We rent material-handling kit to factories, and customers keep asking for a driverless pallet mover that they can hire by the month. It should pick up a load from the floor, carry it across the hall and set it down, with nobody walking behind it. Payload is 1,500 kg with its centre 600 mm out from the fork face, lift is 120 mm, and it should do 1.5 m/s empty and at least 1 m/s loaded. Loads are EUR pallets entered from the 800 mm side (openings 100 mm high and 227 mm wide, either side of a 145 mm centre block) and steel stillages 800 x 680 on 118 mm legs. It runs indoors on flat concrete, with dust and people about, so ISO 3691-4 applies, and ISO 13854 wherever parts close on a hand.

Hired units get hit, overloaded and badly looked after. Customers' fitters must be able to change wear parts on site with ordinary tools. It works a ten-hour shift on one charge and tops itself up from our 24 V docking chargers. Keep it within 1,900 mm long, 950 wide and 2,400 high for the aisles and doors, and under 500 kg with its battery, because the goods lifts are tight.

We'd build 150 a year. I want it to cost us no more than €25,000 each, with no more than €10,000 spent on special tooling. We have plate, welding, machining, coating and assembly in house, and regular suppliers for castings, forgings, plastics, rubber, gears, hydraulics and electronics.

## Design

**Getting 1,500 kg up from under 100 mm**

The pallet sets the forks. Lowered, their tops must pass under 100 mm, so I take 88, which becomes 208 after 120 mm of lift. Each blade is 180 wide, and the pair measures 570 over both, which leaves 15 mm to the outer blocks and 32 to the centre block. The last 130 mm tapers to 90 wide, so a badly placed pallet is guided on. With 1,150 mm forks and 1,900 mm overall, the body has to be short.

A mast is the obvious lift, but for 120 mm of travel it costs length and puts the whole load moment into the chassis. Rollers far out in the forks can carry most of the load if they swing down as the forks rise. Cylinders inside the forks would have to be kept in step, and the blades are only 68 deep. I choose one cylinder in the body and a linkage.

The cylinder pushes the fork frame up from the chassis. A lever below and two links 240 mm above it, all 180 long, keep the frame upright. Cranks of 40 on the lever push a rod along each fork. The rod turns a roller arm with a crank of 35 and a length of 157.5. Both ratios are 4.5:1, so the rollers go down as the frame goes up, and the forks stay level. A tube joins the lever plates of both forks, so neither can lag.

With the forks raised, the drive axle and the bogie pivots are 1,168 mm apart. The payload puts 14.7 x 966/1,168 = 12.2 kN on the bogies. With the truck's own share that is about 13 kN, or 3.3 kN on each roller rated at 600 kg. Each rod carries 6.5 x 4.5 = 29 kN. On a 25 mm pin and a 30 mm bush that is 39 MPa, where POM-lined bushes take about 70 in motion if greased, so every linkage bush outside the bogies is fed from a nipple. As a plain 30 x 24 bar, 750 between pins, the rod would buckle at π²EI/L² = 127 kN. The threaded stud in it brings that down to an estimated 110.

The cylinder lifts payload and fork frame, about 16 kN. On a 50 mm bore that is 81 bar. An electric screw would hold the load without valves, but hirers will overload this truck. A relief valve at 120 bar simply stops lifting at 23.5 kN, about half as much again as the rated load needs, and a check valve holds the load without power. The 4.7 l/min pump gives 40 mm/s, a full lift in 3 s.

**One driven wheel that must keep its grip**

Two driven wheels could steer by their speed difference, but they need a second motor, gearbox, brake and safety encoder. The cost limit decides for one steered wheel on the centre line, with a sprung castor on each side. Turned to 90 degrees, it swings the truck about its load rollers.

The wheel is fixed in height and the castors give way, so its load grows from about 2.25 kN empty to 2.25 + 2.5 = 4.8 kN laden. Rolling at 2% takes 380 N, or 44 N m at the 230 mm wheel. The motor gives 4.8 x 24 x 0.92 = 106 N m, and 3,000 rpm through 24:1 is 1.5 m/s. Turning the 75 mm tyre on the spot takes about 0.6 x 4,800 x 0.075/4 = 54 N m. A full stillage needs 90, because its centre lies only about 345 mm from the fork face and puts 8 kN on the wheel. The servo delivers 0.64 x 250 x 0.85 = 136 through a planetary reducer and a 5:1 gear pair. With those 8 kN and full braking, the slewing bearing sees about 0.44 x 8 + 2.5 + 2 x 2.5 x 0.35/0.148 = 18 kN, against 76.8 static.

The 12 N m brake sits on the motor shaft and gives 12 x 24/0.115 = 2.5 kN at the floor. Laden, that stops the truck from 1 m/s in about 0.4 m plus reaction, if the tyre grips at 0.52. I therefore hold laden speed to 1.2 m/s. Empty, the brake would need a grip of 2.5/2.25 = 1.1, so the wheel locks and skids. A softer brake stage must be worked out before release, or the skid allowed for in the scanners' fields.

The castors' share of the load depends on tyre wear. Each stands under six 2 mm shims, and one comes out of each pack for every 2 mm that the tyre loses. Just before a reset the laden wheel may carry only 4.4 kN, and braking then needs a grip of 0.57.

**A body for rough hirers**

At 150 a year and €10,000 of tooling, castings and moulded covers are out. The chassis is mostly laser-cut S235 plate, 6 to 20 mm, welded and then reamed in line through holes in the side walls. The load-bearing plates of fork frame and linkage are S355, with blades folded from 5 mm sheet. Skirt and front cover are steel, 3 and 2 mm, with rolled corners, so a dent can be beaten out and repainted. Of the big covers only the console, with its compound shape, is plastic: ABS vacuum-formed over one simple tool. Pins are quenched and tempered 42CrMo4, turned and ground, and tapped M8 for a puller, so worn bushes can be renewed.

The fork back slides past the body, so the frame's outer edges stay 25 mm from the walls. A steel cover with a soft rubber flap shuts that gap from above.

The navigation lidar has to see over people and loads, so it stands on a 160 x 80 tube with its optical head between 2,101 and 2,157 mm. I size the tube's foot for someone pushing with 300 N at the top: 300 x 1.32 = 396 N m, or about 2.2 kN on each of the two M10 screws that it pulls, which hold over 20. Two safety scanners look out at 90 mm above the floor, from the corners and back along the flanks. None looks between the forks, so fork-first travel is held to 0.3 m/s.

**Power and wiring**

A lead battery of 24 V and 180 Ah would weigh about 4,320/35 = 123 kg. Lithium iron phosphate weighs 58, and the 65 kg difference is about all my margin under 500. It leaves sideways on two acetal slides, with a pull of about 58 x 9.81 x 0.2 = 114 N. Docking contacts are on the left flank, seen from the front. The drives, computer and safety controller share one aluminium panel. The steered motor's power and brake leads arch freely from a cleat, so they bend instead of rubbing as the head turns. Post cables run inside the tube, and fork cables cross the lift gap in a hanging loop.

**Building and servicing it**

The fork frame is built up with its linkage, pinned to the chassis and greased. The drive unit slides in from the nose, drops onto two dowels and is held by four M12 screws. Castors, hydraulics, panel, post and battery follow, then the covers. The forks are levelled through windows in the blades. One flat of the stud's hexagon moves the rod 0.5 mm and the rollers 2.25.

**Check against the brief**

- Payload 1,500 kg at 600 mm: met by calculation for cylinder, rods, bushes and rollers; welds and blades to be tested at rated load, then at 23.5 - 1.3 = 22.2 kN, the most that the relief valve lets through, and the bought drive wheel and gearbox to be confirmed for 2.25 + 5.75 x 22.2/14.7 = 10.9 kN, which a stillage with that overload puts on them.
- Lift 120 mm: met. Pallet entry: met, with 12 mm above the lowered forks; to be checked again with the window guards on. Stillage: met; its legs hang 90 mm clear when raised.
- Speed: 1.5 m/s empty and 1.2 laden by calculation; to be tested.
- Size: met, at 1,713 long over the bumper, 844 wide over the stop buttons and 2,157 high.
- Mass under 500 kg: I budget 388 kg, but the pieces add up to an estimated 440. To be weighed.
- Ten hours: not shown. A full battery allows 4,320/10 = 432 W on average, but rolling laden at 1.2 m/s takes 380 x 1.2 = 456 at the wheel alone. The share of laden driving must be asked for and the draw worked out, then tested; a larger battery would eat into the mass.
- 24 V docking: nominal voltage met; whether the chargers' end voltage suits lithium iron phosphate, and their current the 60 A contacts, has to be asked; contact with the dock to be tested.
- ISO 13854: the 25 mm finger gap is met at the cover's edge and behind the side walls. It is missed deep inside, where the ribs pass 14 mm from the bulkhead and the links work in narrow slots, in the blades' windows, where rods and rollers rise, and under the forks, which come down to within 13 mm of the floor. Guards must close the inside and the windows, at some cost to the 12 mm above the forks. Their shape has to be worked out, because hands also come in from below, and the rods' eyes rise to 1 mm under the forks' tops. A safety sensor must watch round and between the forks and under the load's edges, which come down to the floor outside them, and stop the forks for a hand or foot; its place has to be worked out. ISO 3691-4: to be assessed and tested, including those places and the service hatch, which anyone can open.
- Service with ordinary tools: to be tested. Battery doors need none, but pins need an M8 puller, so one comes with each truck. Roller axles are pressed into the bogies, so changing a roller takes a press: the axles must be made to unscrew, or ready-built bogies supplied as spares. Linkage bushes are pressed in too, two of them into the chassis itself, so a draw screw with sleeves must come with the puller. The front cover comes off only after lid and console, and the brake's hand release and the lowering knob are under it. That is slow on a dead truck, and too slow if it has pinned someone, so the cover's nose has a hatch of 260 x 150, whose steel lid is held by two thumb screws. At any steering angle the release lever's end and the knob lie within 250 mm behind it and 50 to its side, where a hand reaches them. A foot under forks or load is freed only by raising them, so the safety controller must let the hand control do that even while the fork sensor sees the foot, and a yellow plate over the hatch warns against turning the knob then. The plate also says to press a stop button before opening, because the steering turns behind the lid. Someone pinned by the nose stands before the hatch, and the pressed bumper cuts the drive, so the brake's release also needs a pull at the side, whose cable must follow the steering. The hand control has only a joystick and an enabling button, so it still needs a button for raising.
- €25,000: not costed; parts and labour to be priced before release. The single drive, single cylinder and flat plate serve it.
- €10,000 of tooling: not costed; forming tool, weld fixtures and reamers to be quoted. Laser-cut parts and a single vacuum-forming tool serve it.

Other weak spots: braking depends on a clean floor, someone must keep up the shim resets, and the bumper stands only 7 mm proud, and 1 mm ahead of the hatch's thumb screws, so it backs up the scanners and absorbs little. There will be dust, so stops on a dusty floor with those 22.2 kN, just before a reset, must set the scanners' fields and the laden speed. The computer refuses loads once a reset is overdue.

The model below has none of this yet:
- Needed before release: guards, fork sensor, side pull for the brake's release, the hand control's button for raising, a softer brake stage or scanner fields that allow for the skid, roller axles that unscrew or spare bogies, a draw screw for the bushes, the shift's draw and the costs worked out, drive wheel and gearbox confirmed, overload and braking tests.

design.py (build123d, millimetres) builds the pieces and their assembly, and ends with product, the parts list, where each made piece names the folder of its shop programs. Its other words: bodies: what moves as one, the first standing still; joins: how the copies of a body hold; joints: a tree, each at 0 in the pose drawn; stops: copies that meet at the end of a range; loops: pins that close a linkage; couples: gears, screws, belts and cables; rolls: how it runs on the floor; springs: their two ends; cables: drawn only; order: each copy with the way it comes from, and how far; show: about six seconds of the product at work; along: threaded on before the wire is fixed; carries: the load of its use; yearly: how many are made in a year; spec: the ratings, loads, sizes and flows of such a product; drives: what moves each axis; tools: tool points with their payload; unit: two parts of one bought reducer or screw. Part 1 of 5:

FILE: design.py
"""Driverless low-lift pallet mover: 1,500 kg, 120 mm of lift, one steered drive wheel.

x runs across the vehicle, y from the nose to the fork tips, z up."""
import functools
import math

from build123d import *


# Body outline
HALF_W, NOSE_R = 390, 150
CORNER_X = HALF_W - NOSE_R
SWEEP_R = 685  # from the nose's corners on, the edges of cover, band and skirt rise on this radius
CLEARANCE = 35  # under the chassis

# White cover
COVER_T, COVER_LOW, COVER_HIGH = 2, 324, 962
COVER_HEEL_Y, COVER_PEAK_Y = 225, 250
WING = [(300, 1050, 60), (480, 1005, 15), (480, 892, 10), (272, 836, 30)]
VENT_AT, VENT_LEAN, VENT_PITCH, VENT_L, VENT_W = (198, 637), 8, 132, 118, 20
COVER_SCREWS = [(218, 450), (247, 720), (280, 905), (460, 905)]
STOP_AT = (355, 968)
HATCH_AT, HATCH_HOLE, HATCH, HATCH_PITCH = (-80, 645), (260, 150), (310, 190), 286  # a hand reaches the brake's release and the lowering knob through it
RELEASE_PLATE, RELEASE_PLATE_Z = (200, 40), 768  # its warning

# Skirt, light band and bumper
WALL_T = 6
INNER_X = HALF_W - COVER_T - WALL_T  # inside of the side walls
SKIRT_INSET, SKIRT_T, SKIRT_LOW, SKIRT_HIGH, SKIRT_END = HALF_W - INNER_X, 3, 115, 345, 252
SKIRT_SCREW_Y, SKIRT_SCREW_Z, SKIRT_NOSE_Z = 240, (135, 385), (140, 262)
BAND_LOW, BAND_HIGH, BAND_END, BAND_T, TAPE_T = 284, 322, 222, 6, 2.5
TAPE_LEAD = (200, 359)
BUMPER_HIGH, BUMPER_T, BUMPER_END = 65, 15, 178
RAIL_T, RAIL_Z, RAIL_SCREWS, RAIL_SIDE_SCREW, BUMPER_LEAD_X = 3, 55, (-215, -110, 0, 110, 215), 165, 232
NOSE_PLATE, NOSE_PLATE_Z = (165, 90), 177
SIDE_PLATE, SIDE_PLATE_AT = (265, 172), (386, 287)
PLATE_T = 1

# Console
CONSOLE_RIM, CONSOLE_INSET, CONSOLE_REAR, CONSOLE_REAR_R = 950, COVER_T + 0.5, 326, 60
CONSOLE_NOSE_Z, CONSOLE_SLOPE, CONSOLE_CREST_Y, CONSOLE_CREST_R = 1024, 26, 245, 70
CONSOLE_T, CONSOLE_DRAFT, CONSOLE_EDGE_R = 4.4, 3, 32
DESK = Plane((0, 0, CONSOLE_NOSE_Z)).rotated((CONSOLE_SLOPE, 0, 0))  # the sloping face
SCREEN_AT, SCREEN, SCREEN_CUT, SCREEN_STUDS = (0, 160), (204, 130), (176, 112), (190, 100)
KEY_AT, BUTTONS_AT, BUTTON_HOLE = (-180, 105), [(160, 185), (220, 185)], 22.5
BRACKET_X, BRACKET_T, BRACKET_NECK, BRACKET_SCREWS = 290, 3, 34, (130, 205)

# Rear lid and battery doors
LID_T, LID_R, LID_REAR, LID_FALL, LID_Z = 2, 2, 457, 14, 1043
LID = Plane((0, CONSOLE_REAR, LID_Z)).rotated((-LID_FALL, 0, 0))
LID_LIP, LID_HORN, LID_SCREWS, LID_SCREW_DROP, CLINCH_HOLE = 28, -32, (0, 115), 18, 6.4  # along and under its slope
DOOR_T = 2
DOOR = [(236, 445, 4), (520, 445, 4), (520, 874, 4), (445, 874, 4), (276, 828, 30)]
DOOR_LATCH = (420, 852)  # a thumb screw
DOOR_STUDS, KEYHOLE, KEYHOLE_RUN = [(266, 475), (500, 475), (500, 850)], (12, 7.4), 10  # the door slides back and lifts off its studs

# Sensor post
POST_W, POST_D, POST_R, POST_Y = 160, 80, 8, 372
POST_T, POST_TOP = 4, 2058
POST_LIGHT, POST_LIGHT_Z, POST_LIGHT_SCREWS = (40, 330, 16), 1706, 306
POST_CAMERA_Z, PENDANT_Z, PENDANT_X = 1905, 1340, 114
POST_FOOT, POST_BOLTS, POST_OUTLET_Z, POST_OUTLET_X = (250, 110, 10), (210, 70), 880, 20
HEAD_T, HEAD_R, HEAD_TOP, HEAD_FRONT, HEAD_DROP = 3, 3, 2065, 170, 50
HEAD_SCREW_Z, HEAD_SCREW_PITCH = 2032, 40
HEAD_PLAY = 1  # on each side, for the tube's tolerance and the coats; the screws draw the flanges in
HEAD_HALF_W = POST_W / 2 + HEAD_PLAY + HEAD_T
POST_HOLES = [(-POST_OUTLET_X, POST_OUTLET_Z), (POST_OUTLET_X, POST_OUTLET_Z), (0, HEAD_SCREW_Z)]
PROJECTOR_Y, PROJECTOR_H, PROJECTOR_SCREWS = 215, 100, 40
LIDAR_SCREWS, ANTENNA_AT = (60, 44), (-50, 280)
LID_OUTLET = (PENDANT_X, 48)  # for the hand control's cable

# Chassis: a weldment of plate
BASE_T, BASE_REAR, STEER_Y, SWING_R = 10, 215, 190, 135
FORK_X = 195  # forks, cheeks, levers and links lie in these two planes
CHEEK_T = 20
DECK_Z, DECK_T, DECK_X, DECK_FRONT, DECK_WING = 308, 12, 220, 80, (240, 295)  # its wings carry the links' outer lugs
BEAM, BEAM_T, BEAM_R = 60, 6, 10
FRONT_WALL_Y, BULKHEAD_Y, TRAY_Z, TOP_Z, TOP_T, WALL_TOP = 271, 452, 460, 830, 10, 927
BULKHEAD_WINDOW_Z, BULKHEAD_WINDOW_H = 620, 260  # they end under the gap cover of the lowered forks
BATTERY, BATTERY_Y, BATTERY_SCREWS, SOCKET_X, SOCKET_PITCH = (650, 160, 350), 364, (686, 130), 338, 62  # both sockets at +x; it leaves toward -x
DATA_SOCKET, DATA_THREAD = (BATTERY[0] / 2 + 20, 0, 258), (12, 1, 8.5)  # the mouth of the battery's CAN socket, M12 A-coded, IEC 61076-2-101
SLIDE, SLIDE_SCREWS = (750, 30, 6), (-220, 0, 220)
CASTOR_X, CASTOR_Y, CASTOR_H, CASTOR_D, CASTOR_W, CASTOR_TRAIL, CASTOR_BOLTS = 278, 265, 205, 100, 40, 40, (80, 60)
CASTOR_PLATE, CASTOR_SHIM_T, CASTOR_SHIMS = (100, 80, 8), 2, 6  # one shim comes out of each pack for every 2 mm that the drive tyre wears
SHELF_Z = CASTOR_H + CASTOR_SHIMS * CASTOR_SHIM_T
SCANNER_AT, SCANNER_SCREWS = (318, 112), 60
SCAN_Z, SCAN_SLOT, SCAN_SLOT_END = 90, 20, 440  # the scanners look back along the flanks through the side walls
STRAP_AT, STRAP_W, STRAP_T, STRAP_SLANT, STRAP_TAIL = (50, 42), 22, 2, 16, 22  # its tail trails on the floor
GUARD_Y, GUARD_Z, GUARD_H = STEER_Y - SWING_R, 84, 48
CHARGER_BLOCK, CHARGER_SCREWS, CHARGER_PITCH, CHARGER_BOSS, CHARGER_SEAT = (170, 130, 10), (100, 106), 50, (20, 10), 4
HOSE_HOLE, LOOM_HOLE, POWER_HOLE, CHARGE_HOLE = (-108, 345), (70, 400), (SOCKET_X, 510), (352, 380)
LARGE_HOLE, POST_HOLE, SMALL_HOLE = 40, 24, 12  # for grommets
ACCESS_HOLE = 30  # in the side walls, for reamer, pin and puller on each pivot's axis
HOOK_HOLE, HOOK_AT = 22, (442, 856)  # behind each door and over the centre of mass, for a crane
PACK_AT, PACK_SCREWS = (-285, 675), (140, 44)
HEIGHT_SENSOR_AT, HEIGHT_SENSOR_SCREWS, SENSOR_HOLE, WIRE_Y = (-90, 530), 70, (-90, 440), 505

# Lift linkage, (y, z) with the forks raised
LIFT, LINK_L, CRANK, ARM_THROW, ROD_L = 120, 180, 40, 35, 750
ARM_L = ARM_THROW * LINK_L / CRANK  # so that the rollers go down as far as the frame goes up
LINK_ANGLE = math.degrees(math.asin(LIFT / 2 / LINK_L))
LEVER_PIVOT, LINK_PIVOT, LINK_SLOT = (340, 155), (340, 395), (30, 122)  # the links, 7 kN each, work under the battery, out of a hand's reach
FRAME_Y = LEVER_PIVOT[0] + math.sqrt(LINK_L**2 - (LIFT / 2) ** 2)
FRAME_LOW, FRAME_HIGH = (FRAME_Y, LEVER_PIVOT[1] + LIFT / 2), (FRAME_Y, LINK_PIVOT[1] + LIFT / 2)
CYLINDER_BORE, CYLINDER_ROD, CYLINDER_OD, CYLINDER_CLOSED, CYLINDER_PORT = 50, 30, 60, 355, 55
CYLINDER_Y = 498
CYLINDER_FOOT = (CYLINDER_Y, 290)
CYLINDER_HEAD = (CYLINDER_Y, CYLINDER_FOOT[1] + CYLINDER_CLOSED + LIFT)
PIN_D, CYLINDER_PIN_D, PIN_PLAY, BUSH_OD = 20, 25, 0.04, 23
MAIN_PIN_D, MAIN_BUSH_OD = 25, 28  # the joints that carry the push rods' force
GREASE_THREAD, GREASE_TAP, GREASE_HEAD, GREASE_HOLE, NOZZLE_HOLE = (8, 1.25, 5.5), 7.5, (9, 3), 3, 10  # a flush nipple DIN 3405 A feeds every bush but the bogies'
KEEPER, KEEPER_HOLE, KEEPER_FLAT, PIN_SCREW, PIN_SCREW_HOLE = 6, 6.6, (1, 16), 5, 5.5  # screws through the eyes keep the plain pins
LINK_T, LINK_DEPTH, EYE_R, MAIN_EYE_R, CRANK_EYE = 20, 24, 22, 25, 19
ROD_T, ROD_EYE, ROD_DEPTH = 30, 19, 24  # 29 kN at rated load: 39 MPa on its own bushes, 37 on the lever's, 30 on the arm's; it buckles at 110 kN
ROD_THREAD, ROD_END_L, ROD_PAD, ROD_TAP = (20, 1.5), 80, (50, 32), (30, 37)  # the pads, long and deep; their thread, and hole
STUD_HEX, STUD_THREAD, STUD_ENTRY, ROD_NUT = (30, 16), 40, 24, (30, 10)  # left-handed in the rod, right-handed in its end: one flat sets the rollers by 2.25 mm
STUD_HALF = STUD_HEX[1] / 2 + STUD_THREAD
STUD_Y = ROD_L - ROD_END_L + STUD_ENTRY - STUD_HALF
LEVER_T, LEVER_GAP, TUBE_D, TUBE_T, TUBE_AT, LOBE_R = 20, ROD_T + 2, 50, 5, 100, 20
LEVER_X = (LEVER_GAP + LEVER_T) / 2  # of each plate from its fork's middle
LEVER_W = LEVER_GAP + 2 * LEVER_T
RIB_T, RIB_GAP, RIB_TOE, RIB_TAPER, RIB_TOP = 12, LEVER_W + 2, 955, 240, 880
RIB_X = (RIB_GAP + RIB_T) / 2
LUG_T, LUG_GAP, LUG_R = 12, 31, 26
LUG_X = (LUG_GAP + LUG_T) / 2

# Forks and load rollers
FINGER_GAP = 25  # ISO 13854: kept where the fork frame's edges slide past the body's flat walls
BACK_Y, BACK_T, BACK_X, BACK_TOP = 550, 6, 380, 1010
FORK_FACE, FORK_L, FORK_W, FORK_TOP, FORK_H, FORK_T, FORK_R = BACK_Y + BACK_T, 1150, 180, 208, 68, 5, 10
FORK_LOW, FORK_TIP = FORK_TOP - FORK_H, FORK_FACE + FORK_L
FORK_NOSE, FORK_TAPER, TIP_W, TIP_R, TIP_LOW, TIP_EYE_Z = 130, 260, 90, 13, 165, 183  # the nose leads into a pallet that stands up to 50 aside
NOSE_ANGLE = math.atan2((FORK_W - TIP_W) / 2, FORK_NOSE)
FORK_END = FORK_TIP - FORK_NOSE - FORK_T * math.sin(NOSE_ANGLE)  # of the blade's flanges
FORK_BEAM_Z, FORK_WIRE = 815, (122, 192)
GAP_COVER_T, GAP_FLAP_T, GAP_PLAY = 3, 3, 1  # on the ribs, they shut hands out from between body and fork back
GAP_SCREWS = [(side * FORK_X + rib * RIB_X, BACK_Y - BEAM / 2) for side in (-1, 1) for rib in (-1, 1)]
ROD_WINDOW, ROD_WINDOW_Y = (90, 250), -80  # in each blade, from the arm's pivot
PALLET_SENSOR = (50, FORK_TOP + 37)  # it faces a EUR pallet's middle board or the stillage's base, lowered or raised
CONDUIT_D, CONDUIT_T, CONDUIT_Y, CONDUIT_L = 12, 1.5, 655, 820
CONDUIT_INSET = FORK_T + FORK_R - (FORK_R - CONDUIT_D / 2) * math.cos(math.radians(45))  # it lies in the blade's inner bend
CONDUIT_X, CONDUIT_Z = FORK_X - FORK_W / 2 + CONDUIT_INSET, FORK_TOP - CONDUIT_INSET
ROLLER_D, ROLLER_W, ROLLER_PITCH, SHIM_T, AXLE_END = 80, 70, 104, 2, 16
BOGIE_T, ARM_T, BLOCK_T, SIDE_PLAY = 10, LEVER_T, 16, 1
BOGIE_X = ROLLER_W / 2 + SHIM_T + BOGIE_T / 2
ARM_X = BOGIE_X + (BOGIE_T + ARM_T) / 2 + SIDE_PLAY
BLOCK_X = (FORK_W - BLOCK_T) / 2 - FORK_T
ARM_PIVOT_Z, ARM_BAR_D, ARM_BAR_AT, ARM_BOSS, ARM_HEEL, ARM_TIP_R, WELD_RECESS = 153, 36, (38, 19), 26.5, 4, 18, 10  # the bar ends halfway through each cheek
ARM_ANGLE = -math.degrees(math.asin((ARM_PIVOT_Z - ROLLER_D / 2) / ARM_L))

# Drive unit, about the steering axis
WHEEL_D, WHEEL_W, WHEEL_BOLT_R, WHEEL_WEB = 230, 75, 40, (-4, 8)
AXLE_Z, LAYSHAFT_X, HELICAL_RATIO, BEVEL_RATIO = WHEEL_D / 2, 62, 24 / 7, 7
MODULE, RING_TEETH, PINION_TEETH, BACKLASH = 2.5, 100, 20, 0.12
PINION_X = MODULE * (RING_TEETH + PINION_TEETH) / 2
GEAR_Z, GEAR_W, GEAR_BORE, HUB_D, PINION_W, SHAFT_D, TARGET_R = 290, 20, 70, 134, 24, 20, 114
PLATE_Z, DRIVE_PLATE_T, PLATE_BORE, SEAT_DEPTH = DECK_Z + DECK_T, 20, 165, 3
PLATE_TOP = PLATE_Z + DRIVE_PLATE_T
SLEW_BORE, SLEW_OD, SLEW_W, SLEW_INNER_R, SLEW_OUTER_R, SLEW_HOLES, PILOT = 90, 210, 25, 56.5, 93.5, 12, 5
SLEW_Z = PLATE_TOP - SEAT_DEPTH
ADAPTER_Z, ADAPTER_H, ADAPTER_D, ADAPTER_STEP, ADAPTER_BORE, SINK = SLEW_Z + SLEW_W, 25, 170, 3, 80, 9
MOTOR_Z, MOTOR_L, MOTOR_FLANGE, MOTOR_BOLT_R = ADAPTER_Z + ADAPTER_H, 198, 12, 75
BRAKE_Z, BRAKE_H, BRAKE_BOLT_R, ENCODER_SCREWS = MOTOR_Z + MOTOR_L, 50, 45, 68
SERVO_PILOT, SERVO_SCREWS, HOME_X, HOME_REACH = 50, 62, -116, 22  # the home switch ends 2 above its target
STOP_PIN, STOP_HOLE, STOP_PIN_OUT, STOP_R, STOP_ANGLE = (10, 24), 9.96, 8, 98, 100  # the steering meets its hard stops 4 degrees past its range
MESH_GUARD, MESH_GUARD_X, MESH_GUARD_T, MESH_GUARD_SCREWS = (56, 68, 52), 155, 2, 92  # long, wide, deep; it ends 3 from the ring gear's tips
KEY, KEY_DEPTH, KEYWAY, PINION_WASHER = (6, 20), 3.5, 2.8, (30, 8.5, 6)
PLATE_BOLT_PITCH, PLATE_CORNER_R, PLATE_R, PLATE_DOWEL = (336, 144), 26, 120, (130, 80)  # the plate is bolted and dowelled to the deck
DOWEL_SLOT = 12  # one dowel stands in a hole and the other in a slot of this length, which points at it

# Electrical panel, (x, z) on its face
PANEL_T, PANEL_X, PANEL_Z, EAR_T = 6, (-185, 372), (580, 1020), 3
PANEL = Plane.XZ.offset(PANEL_T - FRONT_WALL_Y)
PANEL_SCREWS = [(x, z) for x in (-170, 280) for z in (600, 700)]
PANEL_WINDOW, PANEL_WINDOW_Z = (110, 36), 880
MODULES = {  # middle, body (across, high, deep)
    "computer": ((-90, 962), (150, 94, 55)), "safety": ((73, 962), (120, 94, 70)), "converter": ((335, 962), (40, 94, 35)),
    "traction": ((-5, 785), (170, 120, 60)), "steering": ((150, 785), (80, 120, 40)),
    "contactor": ((330, 785), (44, 80, 60)), "second contactor": ((240, 785), (44, 80, 60)),
    "fuse": ((330, 650), (60, 90, 35)), "horn": ((-150, 650), (36, 70, 30))}
CLEAT_Y, CLEAT_Z, CLEAT_X, CLEAT_T, CLEAT_SCREWS, CLEAT_PINCH = 159, 805, (-60, 60), 20, (-52, 52), 0.4  # it grips the leads of the steered motor
CABLE_ARM_X, CABLE_ARM_H, CABLE_ARM_FOOT, CABLE_ARM_SCREWS = -125, 40, 40, ((-148, CLEAT_Z), (18, 24))
MOTOR_GLANDS, LEAD_X, PHASE_D, LEAD_D = (-20, 0, 20), 40, 10, 5  # the three phases, and on each side a lead of the brake: coil and switch
BOARD, BOARD_AT, BOARD_HOLES, STANDOFF_H = (140, 90, 1.6), (220, 962), (128, 78), 10
BOARD_PLUGS = {  # on the board, from its middle
    "supply": (50, -36), "computer": (31, -36), "safety": (14, -36), "valve": (0, -36), "horn": (-13, -36), "band": (-23, -36),
    "right light": (-33, -36), "left light": (-43, -36), "projector": (-53, -36), "pallet": (-4, 36), "height": (16, 36)}
PORT_H, FRONT_PORT_H, PORT_L = 24, 54, 8  # sockets: above the panel, and their length

# The stillage that it carries
BIN, BIN_FRONT, BIN_LEG, BIN_POST, BIN_POST_TOP = (800, 680, 372), FORK_FACE + 5, 118, 40, 660

BORE_LEAD, WELD_GAP = 0.5, 0.4  # chamfer at the mouths of fitted bores; play of a bar in the plate that it is welded into
COUNTERSINK = {5: 12, 6: 14}  # for ISO 10642 heads, which lie a little under the face
SIDES = (-1, 1)
UP = (Align.CENTER, Align.CENTER, Align.MIN)
DOWN = (Align.CENTER, Align.CENTER, Align.MAX)


def outline(*corners):
    """A face inside corners (x, y) or (x, y, radius)."""
    with BuildSketch() as sketch:
        Polygon(*[corner[:2] for corner in corners], align=None)
        for x, y, radius in (corner for corner in corners if len(corner) == 3):
            fillet(sketch.vertices().sort_by_distance((x, y))[0], radius)
    return sketch.sketch


def folded(points, thickness, radius):
    """The section of a bent sheet whose outside runs through points, turning left."""
    with BuildSketch() as section:
        with BuildLine():
            FilletPolyline(*points, radius=radius + thickness)
            offset(amount=thickness, side=Side.LEFT)
        make_face()
    return section.sketch


def rise(run):
    """How far a swept edge has risen, run mm after the start of the nose's corner."""
    return SWEEP_R - math.sqrt(SWEEP_R**2 - run**2)


def swept(level, inset, thickness, y):
    """The point (y, z) of a swept edge on the flat side of a skin."""
    return y, level + rise((NOSE_R - inset - thickness / 2) * math.pi / 2 + y - NOSE_R)


def wrapped(inset, thickness, low, high, low_end, high_end, tail=(), level_foot=False):
    """A skin round the nose between two swept edges, which end at y = low_end and high_end; tail joins them."""
    middle = NOSE_R - inset - thickness / 2

    def edge(level, y):
        return (y, level) if level_foot and level == low else swept(level, inset, thickness, y)

    with BuildPart() as corner:
        for step in range(-1, 10):
            angle = step * math.pi / 16
            across = Plane((CORNER_X, NOSE_R, 0), (math.sin(angle), -math.cos(angle), 0), (-math.cos(angle), -math.sin(angle), 0))
            foot, head = low + (0 if level_foot else rise(middle * angle)), high + rise(middle * angle)
            with BuildSketch(across):
                with Locations((middle, (foot + head) / 2)):
                    Rectangle(thickness + 6, head - foot)
        loft()
        with Locations((CORNER_X, NOSE_R, low - 10)):
            Cylinder(middle + thickness / 2, high - low + 100, 90, rotation=(0, 0, -90), align=None, mode=Mode.INTERSECT)
            Cylinder(middle - thickness / 2, high - low + 100, align=None, mode=Mode.SUBTRACT)
    with BuildPart() as skin:
        add(corner.part)
        with BuildSketch(Plane.YZ.offset(HALF_W - inset - thickness / 2)) as side:
            with BuildLine():
                for level, end in ((low, low_end), (high, high_end)):
                    points = [edge(level, y) for y in (NOSE_R, (NOSE_R + end) / 2, end)]
                    Line(points[0], points[2]) if level_foot and level == low else ThreePointArc(*points)
                Line(edge(low, NOSE_R), edge(high, NOSE_R))
                Polyline(edge(high, high_end), *[point[:2] for point in tail], edge(low, low_end))
            make_face()
            for y, z, radius in tail:
                fillet(side.vertices().sort_by_distance((y, z))[0], radius)
        extrude(amount=thickness / 2, both=True)
        mirror(about=Plane.YZ)
        with Locations((0, inset + thickness / 2, (low + high) / 2)):
            Box(2 * CORNER_X, thickness, high - low)
    return skin.part


def nose(inset, end):
    """The body's plan, inset from the cover, as far back as y = end."""
    x, radius = HALF_W - inset, NOSE_R - inset
    return outline((-x, inset, radius), (x, inset, radius), (x, end), (-x, end))


def vent_places():
    lean = math.radians(VENT_LEAN)
    return [Location((VENT_AT[0] + k * VENT_PITCH * math.sin(lean), VENT_AT[1] + k * VENT_PITCH * math.cos(lean)), 90 - VENT_LEAN) for k in (-1, 0, 1)]


def on_lid(along):
    """The point (y, z) of a screw in the lid's lip."""
    return tuple(LID.from_local_coords((0, along, -LID_SCREW_DROP)))[1:]


def around(*circles):
    """A face like a belt round circles (x, y, radius), which are listed anticlockwise."""
    corners = []
    for (x0, y0, r0), (x1, y1, r1) in zip(circles, circles[1:] + circles[:1]):
        out = math.atan2(y1 - y0, x1 - x0) - math.acos((r0 - r1) / math.hypot(x1 - x0, y1 - y0))
        corners += [(x + r * math.cos(out), y + r * math.sin(out)) for x, y, r in ((x0, y0, r0), (x1, y1, r1))]
    with BuildSketch() as sketch:
        Polygon(*corners, align=None)
        for x, y, radius in circles:
            with Locations((x, y)):
                Circle(radius)
    return sketch.sketch


def holes(d, *points):
    """Round holes in the sketch in hand."""
    with Locations(*points):
        Circle(d / 2, mode=Mode.SUBTRACT)


def grid(middle, pitch):
    """The corners of a rectangle about middle."""
    return [(middle[0] + i * pitch[0] / 2, middle[1] + k * pitch[1] / 2) for i in SIDES for k in SIDES]


def ring(radius, count, start=0.0):
    return [(radius * math.cos(a), radius * math.sin(a)) for a in (math.radians(start + k * 360 / count) for k in range(count))]


def turned(origin, angle, along, across):
    """The point (y, z) of a link that stands at angle about origin."""
    a = math.radians(angle)
    return origin[0] + along * math.cos(a) - across * math.sin(a), origin[1] + along * math.sin(a) + across * math.cos(a)


def lathe(*profile, axis=Axis.Z, mode=Mode.ADD):
    """Revolves a profile of (radius, height), or of (x, radius) about X, into the part in hand."""
    revolve((Plane.XZ * outline(*profile)).faces(), axis=axis, mode=mode)


def rod(d, start, end, mode=Mode.ADD):
    """A round bar from start to end, added to the part in hand or taken from it."""
    way = Vector(end) - Vector(start)
    with Locations(Plane(start, z_dir=way)):
        Cylinder(d / 2, way.length, align=UP, mode=mode)


def blind_hole(d, mouth, way, depth):
    """A drilled hole with its point."""
    rod(d, mouth, Vector(mouth) + Vector(way) * depth, Mode.SUBTRACT)
    with Locations(Plane(Vector(mouth) + Vector(way) * depth, z_dir=way)):
        Cone(d / 2, 0, 0.3 * d, align=UP, mode=Mode.SUBTRACT)


def sunk_hole(d, mouth, way, depth):
    """A clearance hole for a countersunk screw."""
    with Locations(Plane(mouth, z_dir=-Vector(way))):
        CounterSinkHole(0.55 * d, COUNTERSINK[d] / 2, depth, 90)


def lead_in(builder, *diameters):
    """Chamfers both mouths of the bores with these diameters."""
    mouths = builder.edges().filter_by(GeomType.CIRCLE).filter_by(lambda edge: edge.is_closed and round(2 * edge.radius, 2) in diameters)
    chamfer(mouths, BORE_LEAD)


def module_screws(name):
    """Where the four screws of a panel module lie, about its middle."""
    across, high, _ = MODULES[name][1]
    return grid((0, 0), (across + 12, high - 16))


LEVER_CRANK = turned(LEVER_PIVOT, LINK_ANGLE, LINK_L, -CRANK)
ROD_FALL = turned((0, ARM_PIVOT_Z), ARM_ANGLE, 0, ARM_THROW)[1] - LEVER_CRANK[1]
ARM_CRANK = (LEVER_CRANK[0] + math.sqrt(ROD_L**2 - ROD_FALL**2), LEVER_CRANK[1] + ROD_FALL)
ARM_PIVOT = turned(ARM_CRANK, ARM_ANGLE, 0, -ARM_THROW)
BOGIE_PIVOT = turned(ARM_PIVOT, ARM_ANGLE, ARM_L, 0)
ROD_ANGLE = math.degrees(math.asin(ROD_FALL / ROD_L))
PLATE_BOLTS = grid((0, 0), PLATE_BOLT_PITCH)
PLATE_DOWELS = [(side * PLATE_DOWEL[0], PLATE_DOWEL[1]) for side in SIDES]
SLIDES = [BATTERY_Y + side * BATTERY_SCREWS[1] / 2 for side in SIDES]
RAIL_HOLES = [*[((x, SKIRT_INSET, RAIL_Z), (0, 1, 0)) for x in RAIL_SCREWS], *[((side * INNER_X, RAIL_SIDE_SCREW, RAIL_Z), (-side, 0, 0)) for side in SIDES]]  # on the edge's back, and the way inward
SCANNER_HOLES = [(side * (SCANNER_AT[0] + x), SCANNER_AT[1] + y) for side in SIDES for x, y in ring(SCANNER_SCREWS / 2, 4)]
BRACKET_FEET = [(side * BRACKET_X, y) for side in SIDES for y in (284, 336)]
HATCH_SCREWS = [(HATCH_AT[0] + side * HATCH_PITCH / 2, HATCH_AT[1]) for side in SIDES]


# ---------------------------------------------------------------- Covers
def make_front_cover():
    with BuildPart() as cover:
        add(wrapped(0, COVER_T, COVER_LOW, COVER_HIGH, COVER_HEEL_Y, COVER_PEAK_Y, WING))
        with BuildSketch(Plane.YZ):
            with Locations(*vent_places()):
                RectangleRounded(VENT_L, VENT_W, 6)
            with Locations(STOP_AT):
                Circle(BUTTON_HOLE / 2)
            with Locations(*COVER_SCREWS, *[on_lid(along) for along in LID_SCREWS]):
                Circle(3)
        extrude(amount=HALF_W, both=True, mode=Mode.SUBTRACT)
        with BuildSketch(Plane.XZ):
            with Locations(HATCH_AT):
                RectangleRounded(*HATCH_HOLE, 15)
            with Locations(*HATCH_SCREWS):
                Circle(CLINCH_HOLE / 2)
        extrude(amount=-20, mode=Mode.SUBTRACT)
    return cover.part


def make_skirt():
    with BuildPart() as skirt:
        add(wrapped(SKIRT_INSET, SKIRT_T, SKIRT_LOW, SKIRT_HIGH, SKIRT_END, SKIRT_END, level_foot=True))
        with BuildSketch(Plane.YZ):
            with Locations(*[(SKIRT_SCREW_Y, z) for z in SKIRT_SCREW_Z]):
                Circle(CLINCH_HOLE / 2)
            with Locations(TAPE_LEAD):
                Circle(5)
        extrude(amount=HALF_W, both=True, mode=Mode.SUBTRACT)
        with BuildSketch(Plane.XZ):
            with Locations(*[(side * FORK_X, z) for side in SIDES for z in SKIRT_NOSE_Z]):
                Circle(3)
        extrude(amount=-20, mode=Mode.SUBTRACT)
    return skirt.part


def make_light_band():
    with BuildPart() as band:
        add(wrapped(SKIRT_INSET - TAPE_T - BAND_T, BAND_T, BAND_LOW, BAND_HIGH, BAND_END, BAND_END))
    return band.part


def console_body(wall, rim):
    """The console's outside (wall = 0), or the room inside it, from the height rim up."""
    slope, draft = math.radians(CONSOLE_SLOPE), math.radians(CONSOLE_DRAFT)
    inset = wall / math.cos(draft) + (rim - CONSOLE_RIM) * math.tan(draft)
    x, front, rear = HALF_W - CONSOLE_INSET - inset, CONSOLE_INSET + inset, CONSOLE_REAR - inset
    nose_z = CONSOLE_NOSE_Z - wall / math.cos(slope)
    crest = (CONSOLE_CREST_Y, nose_z + CONSOLE_CREST_Y * math.tan(slope), CONSOLE_CREST_R - wall)
    with BuildPart() as body:
        with BuildSketch(Plane.XY.offset(rim)):
            add(outline((-x, front, NOSE_R - front), (x, front, NOSE_R - front), (x, rear, CONSOLE_REAR_R - inset), (-x, rear, CONSOLE_REAR_R - inset)))
        extrude(amount=220, taper=CONSOLE_DRAFT)
        with BuildSketch(Plane.YZ):
            add(outline((0, rim - 10), (2 * CONSOLE_CREST_Y, rim - 10), (2 * CONSOLE_CREST_Y, nose_z), crest, (0, nose_z)))
        extrude(amount=HALF_W, both=True, mode=Mode.INTERSECT)
        brow = [edge for edge in body.edges() if edge.bounding_box().min.Z > rim + 1 and (edge.length < 2 * CORNER_X + 1 or edge.center().Y > rear - 20)]
        fillet(brow, CONSOLE_EDGE_R - wall)
    return body.part


def make_console():
    with BuildPart() as console:
        add(console_body(0, CONSOLE_RIM))
        add(console_body(CONSOLE_T, CONSOLE_RIM - 5), mode=Mode.SUBTRACT)
        with BuildSketch(DESK):
            with Locations(SCREEN_AT):
                RectangleRounded(*SCREEN_CUT, 5)
                with GridLocations(*SCREEN_STUDS, 2, 2):
                    Circle(2.5)
            with Locations(KEY_AT, *BUTTONS_AT):
                Circle(BUTTON_HOLE / 2)
            with Locations(*[(x, y) for x in (-BRACKET_X, BRACKET_X) for y in BRACKET_SCREWS]):
                Circle(3)
        extrude(amount=2 * CONSOLE_T, both=True, mode=Mode.SUBTRACT)
    return console.part


def make_console_bracket():
    thick, radius, width = BRACKET_T, 3, 34
    web, bend = width / 2, thick + radius
    under = DESK.offset(-CONSOLE_T)
    start, end = BRACKET_SCREWS[0] - 15, BRACKET_SCREWS[1] + 15
    front, rear, foot = BRACKET_FEET[0][1] - 8, BRACKET_FEET[1][1] + 8, TOP_Z + TOP_T
    top = [tuple(under.from_local_coords((0, along, -drop)))[1:] for along, drop in ((end, 30), (end, bend), (start, bend), (start, 30))]
    with BuildPart() as bracket:
        with BuildSketch(Plane.YZ.offset(web)):
            add(outline((front, foot + bend), (rear, foot + bend), (rear, foot + 25, 10), (front + BRACKET_NECK, 940, 40), (front + BRACKET_NECK, 1050, 20), *top, (front, PANEL_Z[1] + 10, 6)))
        extrude(amount=-thick)
        with BuildSketch(Plane.XZ.offset(-front)):
            add(folded([(-web, foot), (web, foot), (web, foot + bend + 1)], thick, radius))
        extrude(amount=front - rear)
        with BuildSketch(Plane(under.from_local_coords((0, start, 0)), (1, 0, 0), -under.y_dir)):
            add(folded([(web, -bend - 1), (web, 0), (-web, 0)], thick, radius))
        extrude(amount=start - end)
        for along in BRACKET_SCREWS:
            rod(CLINCH_HOLE, under.from_local_coords((0, along, 1)), under.from_local_coords((0, along, -4)), Mode.SUBTRACT)
        for _, y in BRACKET_FEET[:2]:
            rod(5.5, (0, y, foot), (0, y, foot + thick), Mode.SUBTRACT)
    return bracket.part


def make_rear_lid():
    half, bend, foot = HALF_W - COVER_T, LID_T + LID_R, TOP_Z + TOP_T  # its rear flange stands on the top plate
    fall = math.radians(LID_FALL)
    brink = (LID_REAR, LID_Z - (LID_REAR - CONSOLE_REAR) * math.tan(fall))
    length = (LID_REAR - CONSOLE_REAR) / math.cos(fall) - bend * math.tan(math.pi / 4 - fall / 2)
    with BuildPart() as lid:
        with BuildSketch(Plane(LID.from_local_coords((0, LID_HORN, 0)), (1, 0, 0), -LID.y_dir)):
            add(folded([(half, -LID_LIP), (half, 0), (-half, 0), (-half, -LID_LIP)], LID_T, LID_R))
        extrude(amount=LID_HORN - length)
        with BuildSketch(Plane.YZ):
            add(folded([(LID_REAR, foot), brink, tuple(LID.from_local_coords((0, length - 10, 0)))[1:]], LID_T, LID_R))
        extrude(amount=half - bend, both=True)
        with BuildSketch(LID):
            with Locations((0, -102.5)):
                RectangleRounded(2 * half - 5, 200, CONSOLE_REAR_R - 2)  # round the console
            RectangleRounded(POST_W + 4, 2 * (POST_Y + POST_D / 2 - CONSOLE_REAR) + 11, POST_R)
            with Locations(LID_OUTLET):
                Circle(SMALL_HOLE / 2)
        extrude(amount=-LID_T, mode=Mode.SUBTRACT)
        with BuildSketch(Plane.XZ.offset(-LID_REAR)):
            with Locations(*[(side * HALF_W, foot) for side in SIDES]):
                Rectangle(2 * (HALF_W - INNER_X) + 3, 200)
        extrude(amount=LID_T, mode=Mode.SUBTRACT)
        with BuildSketch(Plane.YZ):
            with Locations(*[on_lid(along) for along in LID_SCREWS]):
                Circle(CLINCH_HOLE / 2)
        extrude(amount=HALF_W, both=True, mode=Mode.SUBTRACT)
    return lid.part


def make_battery_door():
    with BuildPart() as door:
        with BuildSketch(Plane.YZ):
            add(outline(*DOOR))
            holes(5.5, DOOR_LATCH)
            holes(KEYHOLE[0], *[(y - KEYHOLE_RUN, z) for y, z in DOOR_STUDS])
            with Locations(*[(y - KEYHOLE_RUN / 2, z) for y, z in DOOR_STUDS]):
                SlotCenterToCenter(KEYHOLE_RUN, KEYHOLE[1], mode=Mode.SUBTRACT)
        extrude(amount=DOOR_T / 2, both=True)
    return door.part


def make_hatch():
    with BuildPart() as hatch:
        with BuildSketch():
            RectangleRounded(*HATCH, 12)
            holes(5.5, *[(side * HATCH_PITCH / 2, 0) for side in SIDES])
        extrude(amount=DOOR_T)
    return hatch.part


def blank_plate(size):
    with BuildPart() as plate:
        with BuildSketch():
            RectangleRounded(*size, 4)
        extrude(amount=PLATE_T)
    return plate.part


def make_warning_plate():
    return blank_plate(NOSE_PLATE)


def make_data_plate():
    return blank_plate(SIDE_PLATE)


def make_release_plate():
    return blank_plate(RELEASE_PLATE)


# ---------------------------------------------------------------- Sensor post
def make_post():
    foot = TOP_Z + TOP_T + POST_FOOT[2]
    with BuildPart() as post:
        with BuildSketch(Plane.XY.offset(foot)):
            RectangleRounded(POST_W, POST_D, POST_R)
            RectangleRounded(POST_W - 2 * POST_T, POST_D - 2 * POST_T, POST_R - POST_T, mode=Mode.SUBTRACT)
        extrude(amount=POST_TOP - foot)
        with BuildSketch(Plane.XZ):
            with Locations((0, POST_CAMERA_Z)):
                Circle(10)  # M20 x 1
            with Locations(*POST_HOLES):
                Circle(POST_HOLE / 2)
        extrude(amount=POST_D, mode=Mode.SUBTRACT)
        with BuildSketch(Plane.YZ):
            with Locations(*[(0, POST_LIGHT_Z + side * POST_LIGHT_SCREWS / 2) for side in SIDES], *[(side * HEAD_SCREW_PITCH / 2, HEAD_SCREW_Z) for side in SIDES]):
                Circle(2)  # M4
            with Locations((0, POST_LIGHT_Z)):
                Circle(5)
        extrude(amount=POST_W, both=True, mode=Mode.SUBTRACT)
    return post.part


def make_post_foot():
    with BuildPart() as foot:
        with BuildSketch():
            RectangleRounded(*POST_FOOT[:2], 12)
            RectangleRounded(POST_W - 40, POST_D - 30, 10, mode=Mode.SUBTRACT)
            holes(11, *grid((0, 0), POST_BOLTS))
        extrude(amount=POST_FOOT[2])
    return foot.part


def make_post_head():
    half, rear, bend = HEAD_HALF_W, POST_Y + POST_D / 2 + HEAD_PLAY + HEAD_T, HEAD_T + HEAD_R
    low = HEAD_TOP - HEAD_DROP
    with BuildPart() as head:
        with BuildSketch(Plane.XZ.offset(-HEAD_FRONT - bend)):
            add(folded([(half, low), (half, HEAD_TOP), (-half, HEAD_TOP), (-half, low)], HEAD_T, HEAD_R))
        extrude(amount=HEAD_FRONT - rear + 2 * bend)
        with BuildSketch(Plane.YZ):
            add(folded([(rear, low), (rear, HEAD_TOP), (HEAD_FRONT, HEAD_TOP), (HEAD_FRONT, low)], HEAD_T, HEAD_R))
        extrude(amount=half - bend, both=True)
        with BuildSketch(Plane.XY.offset(HEAD_TOP)):
            with Locations(*grid((0, POST_Y), LIDAR_SCREWS), *[(side * PROJECTOR_SCREWS / 2, PROJECTOR_Y) for side in SIDES]):
                Circle(2.75)
            with Locations((0, POST_Y)):
                Circle(9)
            with Locations(ANTENNA_AT):
                Circle(4)  # M8 x 0.75
        extrude(amount=-HEAD_T, mode=Mode.SUBTRACT)
        with BuildSketch(Plane.YZ):
            with Locations(*[(POST_Y + side * HEAD_SCREW_PITCH / 2, HEAD_SCREW_Z) for side in SIDES]):
                Circle(2.5)
        extrude(amount=half, both=True, mode=Mode.SUBTRACT)
    return head.part


# ---------------------------------------------------------------- Chassis
def make_bumper_plate():
    with BuildPart() as plate:
        with BuildSketch():
            add(nose(SKIRT_INSET, BASE_REAR))
            with Locations((0, BASE_REAR)):
                RectangleRounded(2 * INNER_X - 28, 104, 30, mode=Mode.SUBTRACT)  # room for the castors
            holes(2 * SWING_R + 10, (0, STEER_Y))
            holes(5.5, *SCANNER_HOLES)
            holes(5, STRAP_AT)  # M5
        extrude(amount=BASE_T)
    return plate.part


def make_bumper_rail():
    with BuildPart() as rail:
        with BuildSketch(Plane.XY.offset(CLEARANCE + BASE_T)):
            add(nose(SKIRT_INSET, BUMPER_END))
            add(nose(SKIRT_INSET + RAIL_T, BUMPER_END), mode=Mode.SUBTRACT)
        extrude(amount=BUMPER_HIGH - CLEARANCE - BASE_T)
        for spot, way in RAIL_HOLES:
            rod(4.5, spot, Vector(spot) + Vector(way) * RAIL_T, Mode.SUBTRACT)
        rod(9, (BUMPER_LEAD_X, 0, RAIL_Z), (BUMPER_LEAD_X, 20, RAIL_Z), Mode.SUBTRACT)
    return rail.part


def make_cheek():
    front, foot, waist, sill = SKIRT_INSET + SKIRT_T, CLEARANCE + BASE_T, LEVER_PIVOT[1] - 10, SHELF_Z + BASE_T + 13
    with BuildPart() as cheek:
        with BuildSketch(Plane.YZ):
            add(outline((front, DECK_Z), (front, 125), (GUARD_Y, 118, 10), (GUARD_Y, foot), (125, foot), (155, waist, 20), (LEVER_PIVOT[0], waist), (LEVER_PIVOT[0] + 22, LEVER_PIVOT[1]),
                        (BULKHEAD_Y - BEAM - 2, DECK_Z - BEAM - 8, 15), (BULKHEAD_Y, DECK_Z - BEAM - 8), (BULKHEAD_Y, DECK_Z)))
            with Locations(LEVER_PIVOT):
                Circle(25)
            add(outline((55, 160, 15), (140, 185, 15), (200, sill, 15), (340, sill, 15), (340, DECK_Z - 30, 15), (55, DECK_Z - 30, 15)), mode=Mode.SUBTRACT)
            holes(BUSH_OD, LEVER_PIVOT)
        extrude(amount=CHEEK_T / 2, both=True)
        lead_in(cheek, BUSH_OD)
        for y, z in [*[(front, z) for z in SKIRT_NOSE_Z], (GUARD_Y, GUARD_Z)]:
            blind_hole(4.2, (0, y, z), (0, 1, 0), 17)
            rod(5, (0, y, z), (0, y + 12, z), Mode.SUBTRACT)  # M5
    return cheek.part


def make_foot_guard():
    with BuildPart() as guard:
        with BuildSketch():
            RectangleRounded(2 * FORK_X + CHEEK_T, GUARD_H, 4)
            holes(6, *[(side * FORK_X, 0) for side in SIDES])
        extrude(amount=SKIRT_T)
    return guard.part


def beam(length):
    with BuildPart() as tube:
        with BuildSketch(Plane.YZ):
            RectangleRounded(BEAM, BEAM, BEAM_R)
            RectangleRounded(BEAM - 2 * BEAM_T, BEAM - 2 * BEAM_T, BEAM_R - BEAM_T, mode=Mode.SUBTRACT)
        extrude(amount=length / 2, both=True)
        rod(6, (0, 0, 0), (0, 0, -BEAM), Mode.SUBTRACT)  # vent for welding
    return tube.part


def make_chassis_beam():
    return beam(2 * FORK_X - CHEEK_T)


def make_deck():
    edge = [(DECK_X, DECK_FRONT, 20), (DECK_X, DECK_WING[1] - 20, 20), (*DECK_WING, 20), (DECK_WING[0], BULKHEAD_Y)]
    with BuildPart() as deck:
        with BuildSketch():
            add(outline(*edge, *[(-x, *rest) for x, *rest in edge[::-1]]))
            with Locations((0, STEER_Y - SWING_R)):
                SlotOverall(4 * SWING_R, 2 * SWING_R, rotation=90, mode=Mode.SUBTRACT)  # the drive unit slides in here
            with Locations((0, STEER_Y)):
                RectangleRounded(FORK_X - CHEEK_T / 2, MESH_GUARD_SCREWS + 22, 4, align=(Align.MIN, Align.CENTER), mode=Mode.SUBTRACT)  # for the pinion's guard
            holes(12, *[(x, STEER_Y + y) for x, y in PLATE_BOLTS])  # M12
            holes(STOP_HOLE, *[(x, STEER_Y + y) for x, y in PLATE_DOWELS])
        extrude(amount=DECK_T)
        lead_in(deck, STOP_HOLE)
    return deck.part


def make_bulkhead():
    with BuildPart() as wall:
        with BuildSketch(Plane.XZ):
            add(outline((-INNER_X, DECK_Z - BEAM), (INNER_X, DECK_Z - BEAM), (INNER_X, TOP_Z), (-INNER_X, TOP_Z)))
            with Locations((-270, BULKHEAD_WINDOW_Z), (270, BULKHEAD_WINDOW_Z)):
                RectangleRounded(150, BULKHEAD_WINDOW_H, 30, mode=Mode.SUBTRACT)
            with Locations((90, BULKHEAD_WINDOW_Z)):
                RectangleRounded(110, BULKHEAD_WINDOW_H, 30, mode=Mode.SUBTRACT)
            with Locations(*[(side * FORK_X, LINK_PIVOT[1]) for side in SIDES]):
                RectangleRounded(*LINK_SLOT, 6, mode=Mode.SUBTRACT)
            holes(LARGE_HOLE, HOSE_HOLE, LOOM_HOLE)
            holes(SMALL_HOLE, SENSOR_HOLE)
            holes(5, *[(HEIGHT_SENSOR_AT[0] + side * HEIGHT_SENSOR_SCREWS / 2, HEIGHT_SENSOR_AT[1]) for side in SIDES])  # M5
        extrude(amount=-WALL_T)
    return wall.part


def make_battery_tray():
    with BuildPart() as tray:
        with BuildSketch():
            add(outline((-INNER_X, FRONT_WALL_Y + WALL_T), (INNER_X, FRONT_WALL_Y + WALL_T), (INNER_X, BULKHEAD_Y), (-INNER_X, BULKHEAD_Y)))
            with Locations((0, BATTERY_Y)):
                with GridLocations(200, 0, 3, 1):
                    RectangleRounded(150, 90, 25, mode=Mode.SUBTRACT)
            holes(LARGE_HOLE, CHARGE_HOLE)
            holes(6, *grid((0, BATTERY_Y), BATTERY_SCREWS))  # M6
            holes(5, *[(x, y) for x in SLIDE_SCREWS for y in SLIDES])  # M5
        extrude(amount=WALL_T)
    return tray.part


def make_battery_slide():
    with BuildPart() as slide:
        with BuildSketch():
            RectangleRounded(*SLIDE[:2], 5)
            holes(8, *[(side * BATTERY_SCREWS[0] / 2, 0) for side in SIDES])
        extrude(amount=SLIDE[2])
        for x in SLIDE_SCREWS:
            sunk_hole(5, (x, 0, SLIDE[2]), (0, 0, -1), SLIDE[2])
    return slide.part


def make_front_wall():
    with BuildPart() as wall:
        with BuildSketch(Plane.XZ):
            add(outline((-INNER_X, TRAY_Z), (INNER_X, TRAY_Z), (INNER_X, TOP_Z), (-INNER_X, TOP_Z)))
            with Locations((55, 660)):
                RectangleRounded(370, 240, 30, mode=Mode.SUBTRACT)
            holes(LARGE_HOLE, POWER_HOLE)
            holes(6, *grid(PACK_AT, PACK_SCREWS), *PANEL_SCREWS)  # M6
        extrude(amount=-WALL_T)
    return wall.part


def make_top_plate():
    with BuildPart() as plate:
        with BuildSketch():
            add(outline((-INNER_X, FRONT_WALL_Y), (INNER_X, FRONT_WALL_Y), (INNER_X, BULKHEAD_Y + WALL_T), (-INNER_X, BULKHEAD_Y + WALL_T)))
            with Locations((-300, 393), (300, 393)):
                RectangleRounded(110, 70, 25, mode=Mode.SUBTRACT)
            holes(10, *grid((0, POST_Y), POST_BOLTS))  # M10
            holes(5, *BRACKET_FEET)  # M5
        extrude(amount=TOP_T)
    return plate.part


def make_side_wall():
    front, edge, rear = NOSE_R + 2, BAND_END + 6, BACK_Y - FINGER_GAP
    low, high = SCAN_Z - SCAN_SLOT / 2, SCAN_Z + SCAN_SLOT / 2
    with BuildPart() as wall:
        with BuildSketch(Plane.YZ):
            add(outline((BUMPER_END + 2, CLEARANCE, 4), (430, CLEARANCE, 30), (rear, 110, 10), (rear, 880, 5), (475, 880, 5), (475, WALL_TOP, 8), (200, WALL_TOP, 20), (front, 860, 20),
                        (front, 425, 8), (edge, 425, 5), (edge, high, 4), (SCAN_SLOT_END, high, 9), (SCAN_SLOT_END, low, 9), (BUMPER_END + 2, low, 4)))
            with Locations((BATTERY_Y, TRAY_Z + WALL_T + (SLIDE[2] + BATTERY[2]) / 2 + 1)):
                RectangleRounded(BATTERY[1] + 8, SLIDE[2] + BATTERY[2] + 6, 5, mode=Mode.SUBTRACT)
            with Locations(*vent_places()):
                SlotOverall(VENT_L - 10, 7, mode=Mode.SUBTRACT)
            holes(ACCESS_HOLE, LEVER_PIVOT, LINK_PIVOT, CYLINDER_FOOT)
            holes(HOOK_HOLE, HOOK_AT)
            holes(CHARGER_BOSS[0] + 1, *[(SIDE_PLATE_AT[0], SIDE_PLATE_AT[1] + side * CHARGER_PITCH / 2) for side in SIDES])
            holes(6, *[(SKIRT_SCREW_Y, z) for z in SKIRT_SCREW_Z])
            holes(5, *COVER_SCREWS, DOOR_LATCH, *DOOR_STUDS, *grid(SIDE_PLATE_AT, CHARGER_SCREWS))  # M5
        extrude(amount=WALL_T / 2, both=True)
    return wall.part


def make_castor_shelf():
    inner, outer = FORK_X + CHEEK_T / 2 - CASTOR_X, INNER_X - CASTOR_X
    notch = SKIRT_END + 3 - CASTOR_Y
    with BuildPart() as shelf:
        with BuildSketch():
            add(outline((inner, -50), (outer - 20, -50), (outer - 6, notch), (outer, notch), (outer, 50), (inner, 50)))
            holes(8, *grid((0, 0), CASTOR_BOLTS))  # M8
        extrude(amount=BASE_T / 2, both=True)
    return shelf.part


def make_castor_shim():
    with BuildPart() as shim:
        with BuildSketch():
            RectangleRounded(*CASTOR_PLATE)
            holes(9, *grid((0, 0), CASTOR_BOLTS))
        extrude(amount=CASTOR_SHIM_T)
    return shim.part


def make_cylinder_foot_lug():
    y, z = CYLINDER_FOOT
    with BuildPart() as lug:
        with BuildSketch(Plane.YZ):
            add(outline((BULKHEAD_Y + WALL_T, DECK_Z - BEAM + 6), (y - 12, z - LUG_R, 20), (y + LUG_R, z - LUG_R, 18), (y + LUG_R, z + LUG_R, 24), (BULKHEAD_Y + WALL_T, z + LUG_R)))
            holes(CYLINDER_PIN_D, CYLINDER_FOOT)
        extrude(amount=LUG_T / 2, both=True)
        lead_in(lug, CYLINDER_PIN_D)
        rod(PIN_SCREW_HOLE, (0, y, z - LUG_R), (0, y, z), Mode.SUBTRACT)
    return lug.part

def make_link_lug():
    (y, z), foot = LINK_PIVOT, DECK_Z + DECK_T
    with BuildPart() as lug:
        with BuildSketch(Plane.YZ):
            add(outline((y - 35, foot), (y + 45, foot), (y + 14, z + EYE_R, 20), (y - 20, z + EYE_R, 20)))
            holes(PIN_D, LINK_PIVOT)
        extrude(amount=LEVER_T / 2, both=True)
        lead_in(lug, PIN_D)
    return lug.part


def make_electrical_panel():
    (left, right), (low, high) = PANEL_X, PANEL_Z
    with BuildPart() as panel:
        with BuildSketch():
            add(outline((left, low, 8), (right, low, 8), (right, high, 8), (left, high, 8)))
            with Locations((0, PANEL_WINDOW_Z)):
                SlotOverall(*PANEL_WINDOW, mode=Mode.SUBTRACT)
            holes(6.6, *PANEL_SCREWS)
            holes(4, *[(x + u, z + v) for name, ((x, z), _) in MODULES.items() for u, v in module_screws(name)], *grid(*CABLE_ARM_SCREWS))  # M4
            holes(3, *grid(BOARD_AT, BOARD_HOLES))  # M3
        extrude(amount=-PANEL_T)
    return panel.part


def make_cable_arm():
    foot, back = FRONT_WALL_Y - PANEL_T, CLEAT_Y + BRACKET_T
    with BuildPart() as arm:
        with BuildSketch(Plane.XY.offset(CLEAT_Z)):
            add(folded([(CLEAT_X[1], back), (CABLE_ARM_X, back), (CABLE_ARM_X, foot), (CABLE_ARM_X - CABLE_ARM_FOOT, foot)], BRACKET_T, BRACKET_T))
        extrude(amount=CABLE_ARM_H / 2, both=True)
        with BuildSketch(Plane.XZ):
            with Locations(*grid(*CABLE_ARM_SCREWS)):
                Circle(2.25)
            with Locations(*[(x, CLEAT_Z) for x in CLEAT_SCREWS]):
                Circle(CLINCH_HOLE / 2)
        extrude(amount=-foot, mode=Mode.SUBTRACT)
    return arm.part


def make_cable_cleat():
    with BuildPart() as cleat:
        with BuildSketch():
            add(outline((CLEAT_X[0], 0), (CLEAT_X[0], -CLEAT_T, 2), (CLEAT_X[1], -CLEAT_T, 2), (CLEAT_X[1], 0)))
            for x, d in (*[(x, PHASE_D) for x in MOTOR_GLANDS], *[(side * LEAD_X, LEAD_D) for side in SIDES]):
                with Locations((x, 0)):
                    SlotOverall(2 * (d - CLEAT_PINCH), d, rotation=90, mode=Mode.SUBTRACT)
        extrude(amount=CLEAT_T / 2, both=True)
        for x in CLEAT_SCREWS:
            rod(5.5, (x, 0, 0), (x, -CLEAT_T, 0), Mode.SUBTRACT)
    return cleat.part


def make_distribution_board():
    with BuildPart() as board:
        with BuildSketch():
            Rectangle(*BOARD[:2])
            holes(3.2, *grid((0, 0), BOARD_HOLES))
        extrude(amount=BOARD[2])
    return board.part


# ---------------------------------------------------------------- Fork frame
def make_fork_back():
    with BuildPart() as back:
        with BuildSketch(Plane.XZ):
            add(outline((-BACK_X, FORK_LOW, 30), (BACK_X, FORK_LOW, 30), (BACK_X, BACK_TOP, 15), (-BACK_X, BACK_TOP, 15)))
            with Locations(*[(side * FORK_X, FORK_LOW) for side in SIDES]):
                Rectangle(RIB_GAP + 2 * RIB_T + 0.4, 2 * (FORK_H - FORK_T) + 0.4, mode=Mode.SUBTRACT)  # for the ribs and the push rod
            with Locations(*[(side * 306, 942) for side in SIDES]):
                RectangleRounded(118, 104, 10, mode=Mode.SUBTRACT)
            with Locations((0, 942)):
                RectangleRounded(280, 104, 10, mode=Mode.SUBTRACT)
            holes(SMALL_HOLE, *[(side * FORK_WIRE[0], FORK_WIRE[1]) for side in SIDES])
            holes(18, PALLET_SENSOR)  # M18 x 1
        extrude(amount=-BACK_T)
    return back.part


def make_fork_rib():
    front, waist, brow, under = FRAME_Y - 25, FRAME_Y + 5, CYLINDER_Y - LUG_R, FORK_TOP - FORK_T
    foot, high = CYLINDER_FOOT[1], FRAME_HIGH[1]
    screw = Vector(0, GAP_SCREWS[0][1], RIB_TOP)
    with BuildPart() as rib:
        with BuildSketch(Plane.YZ):
            add(outline((front, FORK_LOW + 10, 30), (RIB_TOE - RIB_TAPER, FORK_LOW + 10), (RIB_TOE, under - 15), (RIB_TOE, under), (BACK_Y, under), (BACK_Y, RIB_TOP), (front, RIB_TOP, 3),
                        (front, FORK_BEAM_Z, 15), (waist, FORK_BEAM_Z - 30, 15), (waist, high + 90, 60), (front, high + 25, 40),  # the reamer for the cylinder's head lugs passes this waist
                        (front, foot + 90, 60), (brow, foot + 15, 60), (brow, foot - 15, 60), (front, foot - 60, 60)))
            holes(MAIN_PIN_D, FRAME_LOW)
            holes(PIN_D, FRAME_HIGH)
            holes(MAIN_PIN_D + 2, LEVER_CRANK, CYLINDER_FOOT)  # with the forks raised, the pins of rod and cylinder pass through these
        extrude(amount=RIB_T / 2, both=True)
        lead_in(rib, PIN_D, MAIN_PIN_D)
        blind_hole(4.2, screw, (0, 0, -1), 17)
        rod(5, screw, screw - (0, 0, 12), Mode.SUBTRACT)  # M5
    return rib.part


def gap_sheet(gap, hole, thickness):
    """A sheet before the fork back, that ends gap from the bulkhead and the side walls."""
    x, front, rear = INNER_X - gap, BULKHEAD_Y + WALL_T + gap, BACK_Y - GAP_PLAY
    with BuildPart() as sheet:
        with BuildSketch():
            add(outline((-x, front, 12), (x, front, 12), (x, rear, 4), (-x, rear, 4)))
            holes(hole, *GAP_SCREWS)
        extrude(amount=thickness)
    return sheet.part


def make_gap_cover():
    return gap_sheet(FINGER_GAP, 6, GAP_COVER_T)


def make_gap_flap():
    return gap_sheet(2 * GAP_PLAY, 12, GAP_FLAP_T)


def make_fork_beam():
    with BuildPart() as tube:
        add(beam(2 * (FORK_X - RIB_X) - RIB_T))
        with Locations((HEIGHT_SENSOR_AT[0], BACK_Y - BEAM / 2 - WIRE_Y, BEAM / 2)):
            Hole(2.5, BEAM_T + 1)  # M5, for the eye of the height sensor's wire
    return tube.part


def make_fork_conduit():
    with BuildPart() as tube:
        Cylinder(CONDUIT_D / 2, CONDUIT_L, align=UP)
        Hole(CONDUIT_D / 2 - CONDUIT_T)
    return tube.part


def make_cylinder_head_lug():
    y, z = CYLINDER_HEAD
    with BuildPart() as lug:
        with BuildSketch(Plane.YZ):
            add(outline((y - LUG_R, z - LUG_R, 18), (y + 12, z - LUG_R, 20), (BACK_Y, z - 40), (BACK_Y, FORK_BEAM_Z), (BACK_Y - BEAM + BEAM_R, FORK_BEAM_Z), (y - LUG_R, z + 12, 20)))
            holes(CYLINDER_PIN_D, CYLINDER_HEAD)
        extrude(amount=LUG_T / 2, both=True)
        lead_in(lug, CYLINDER_PIN_D)
        rod(PIN_SCREW_HOLE, (0, y, z - LUG_R), (0, y, z), Mode.SUBTRACT)
    return lug.part
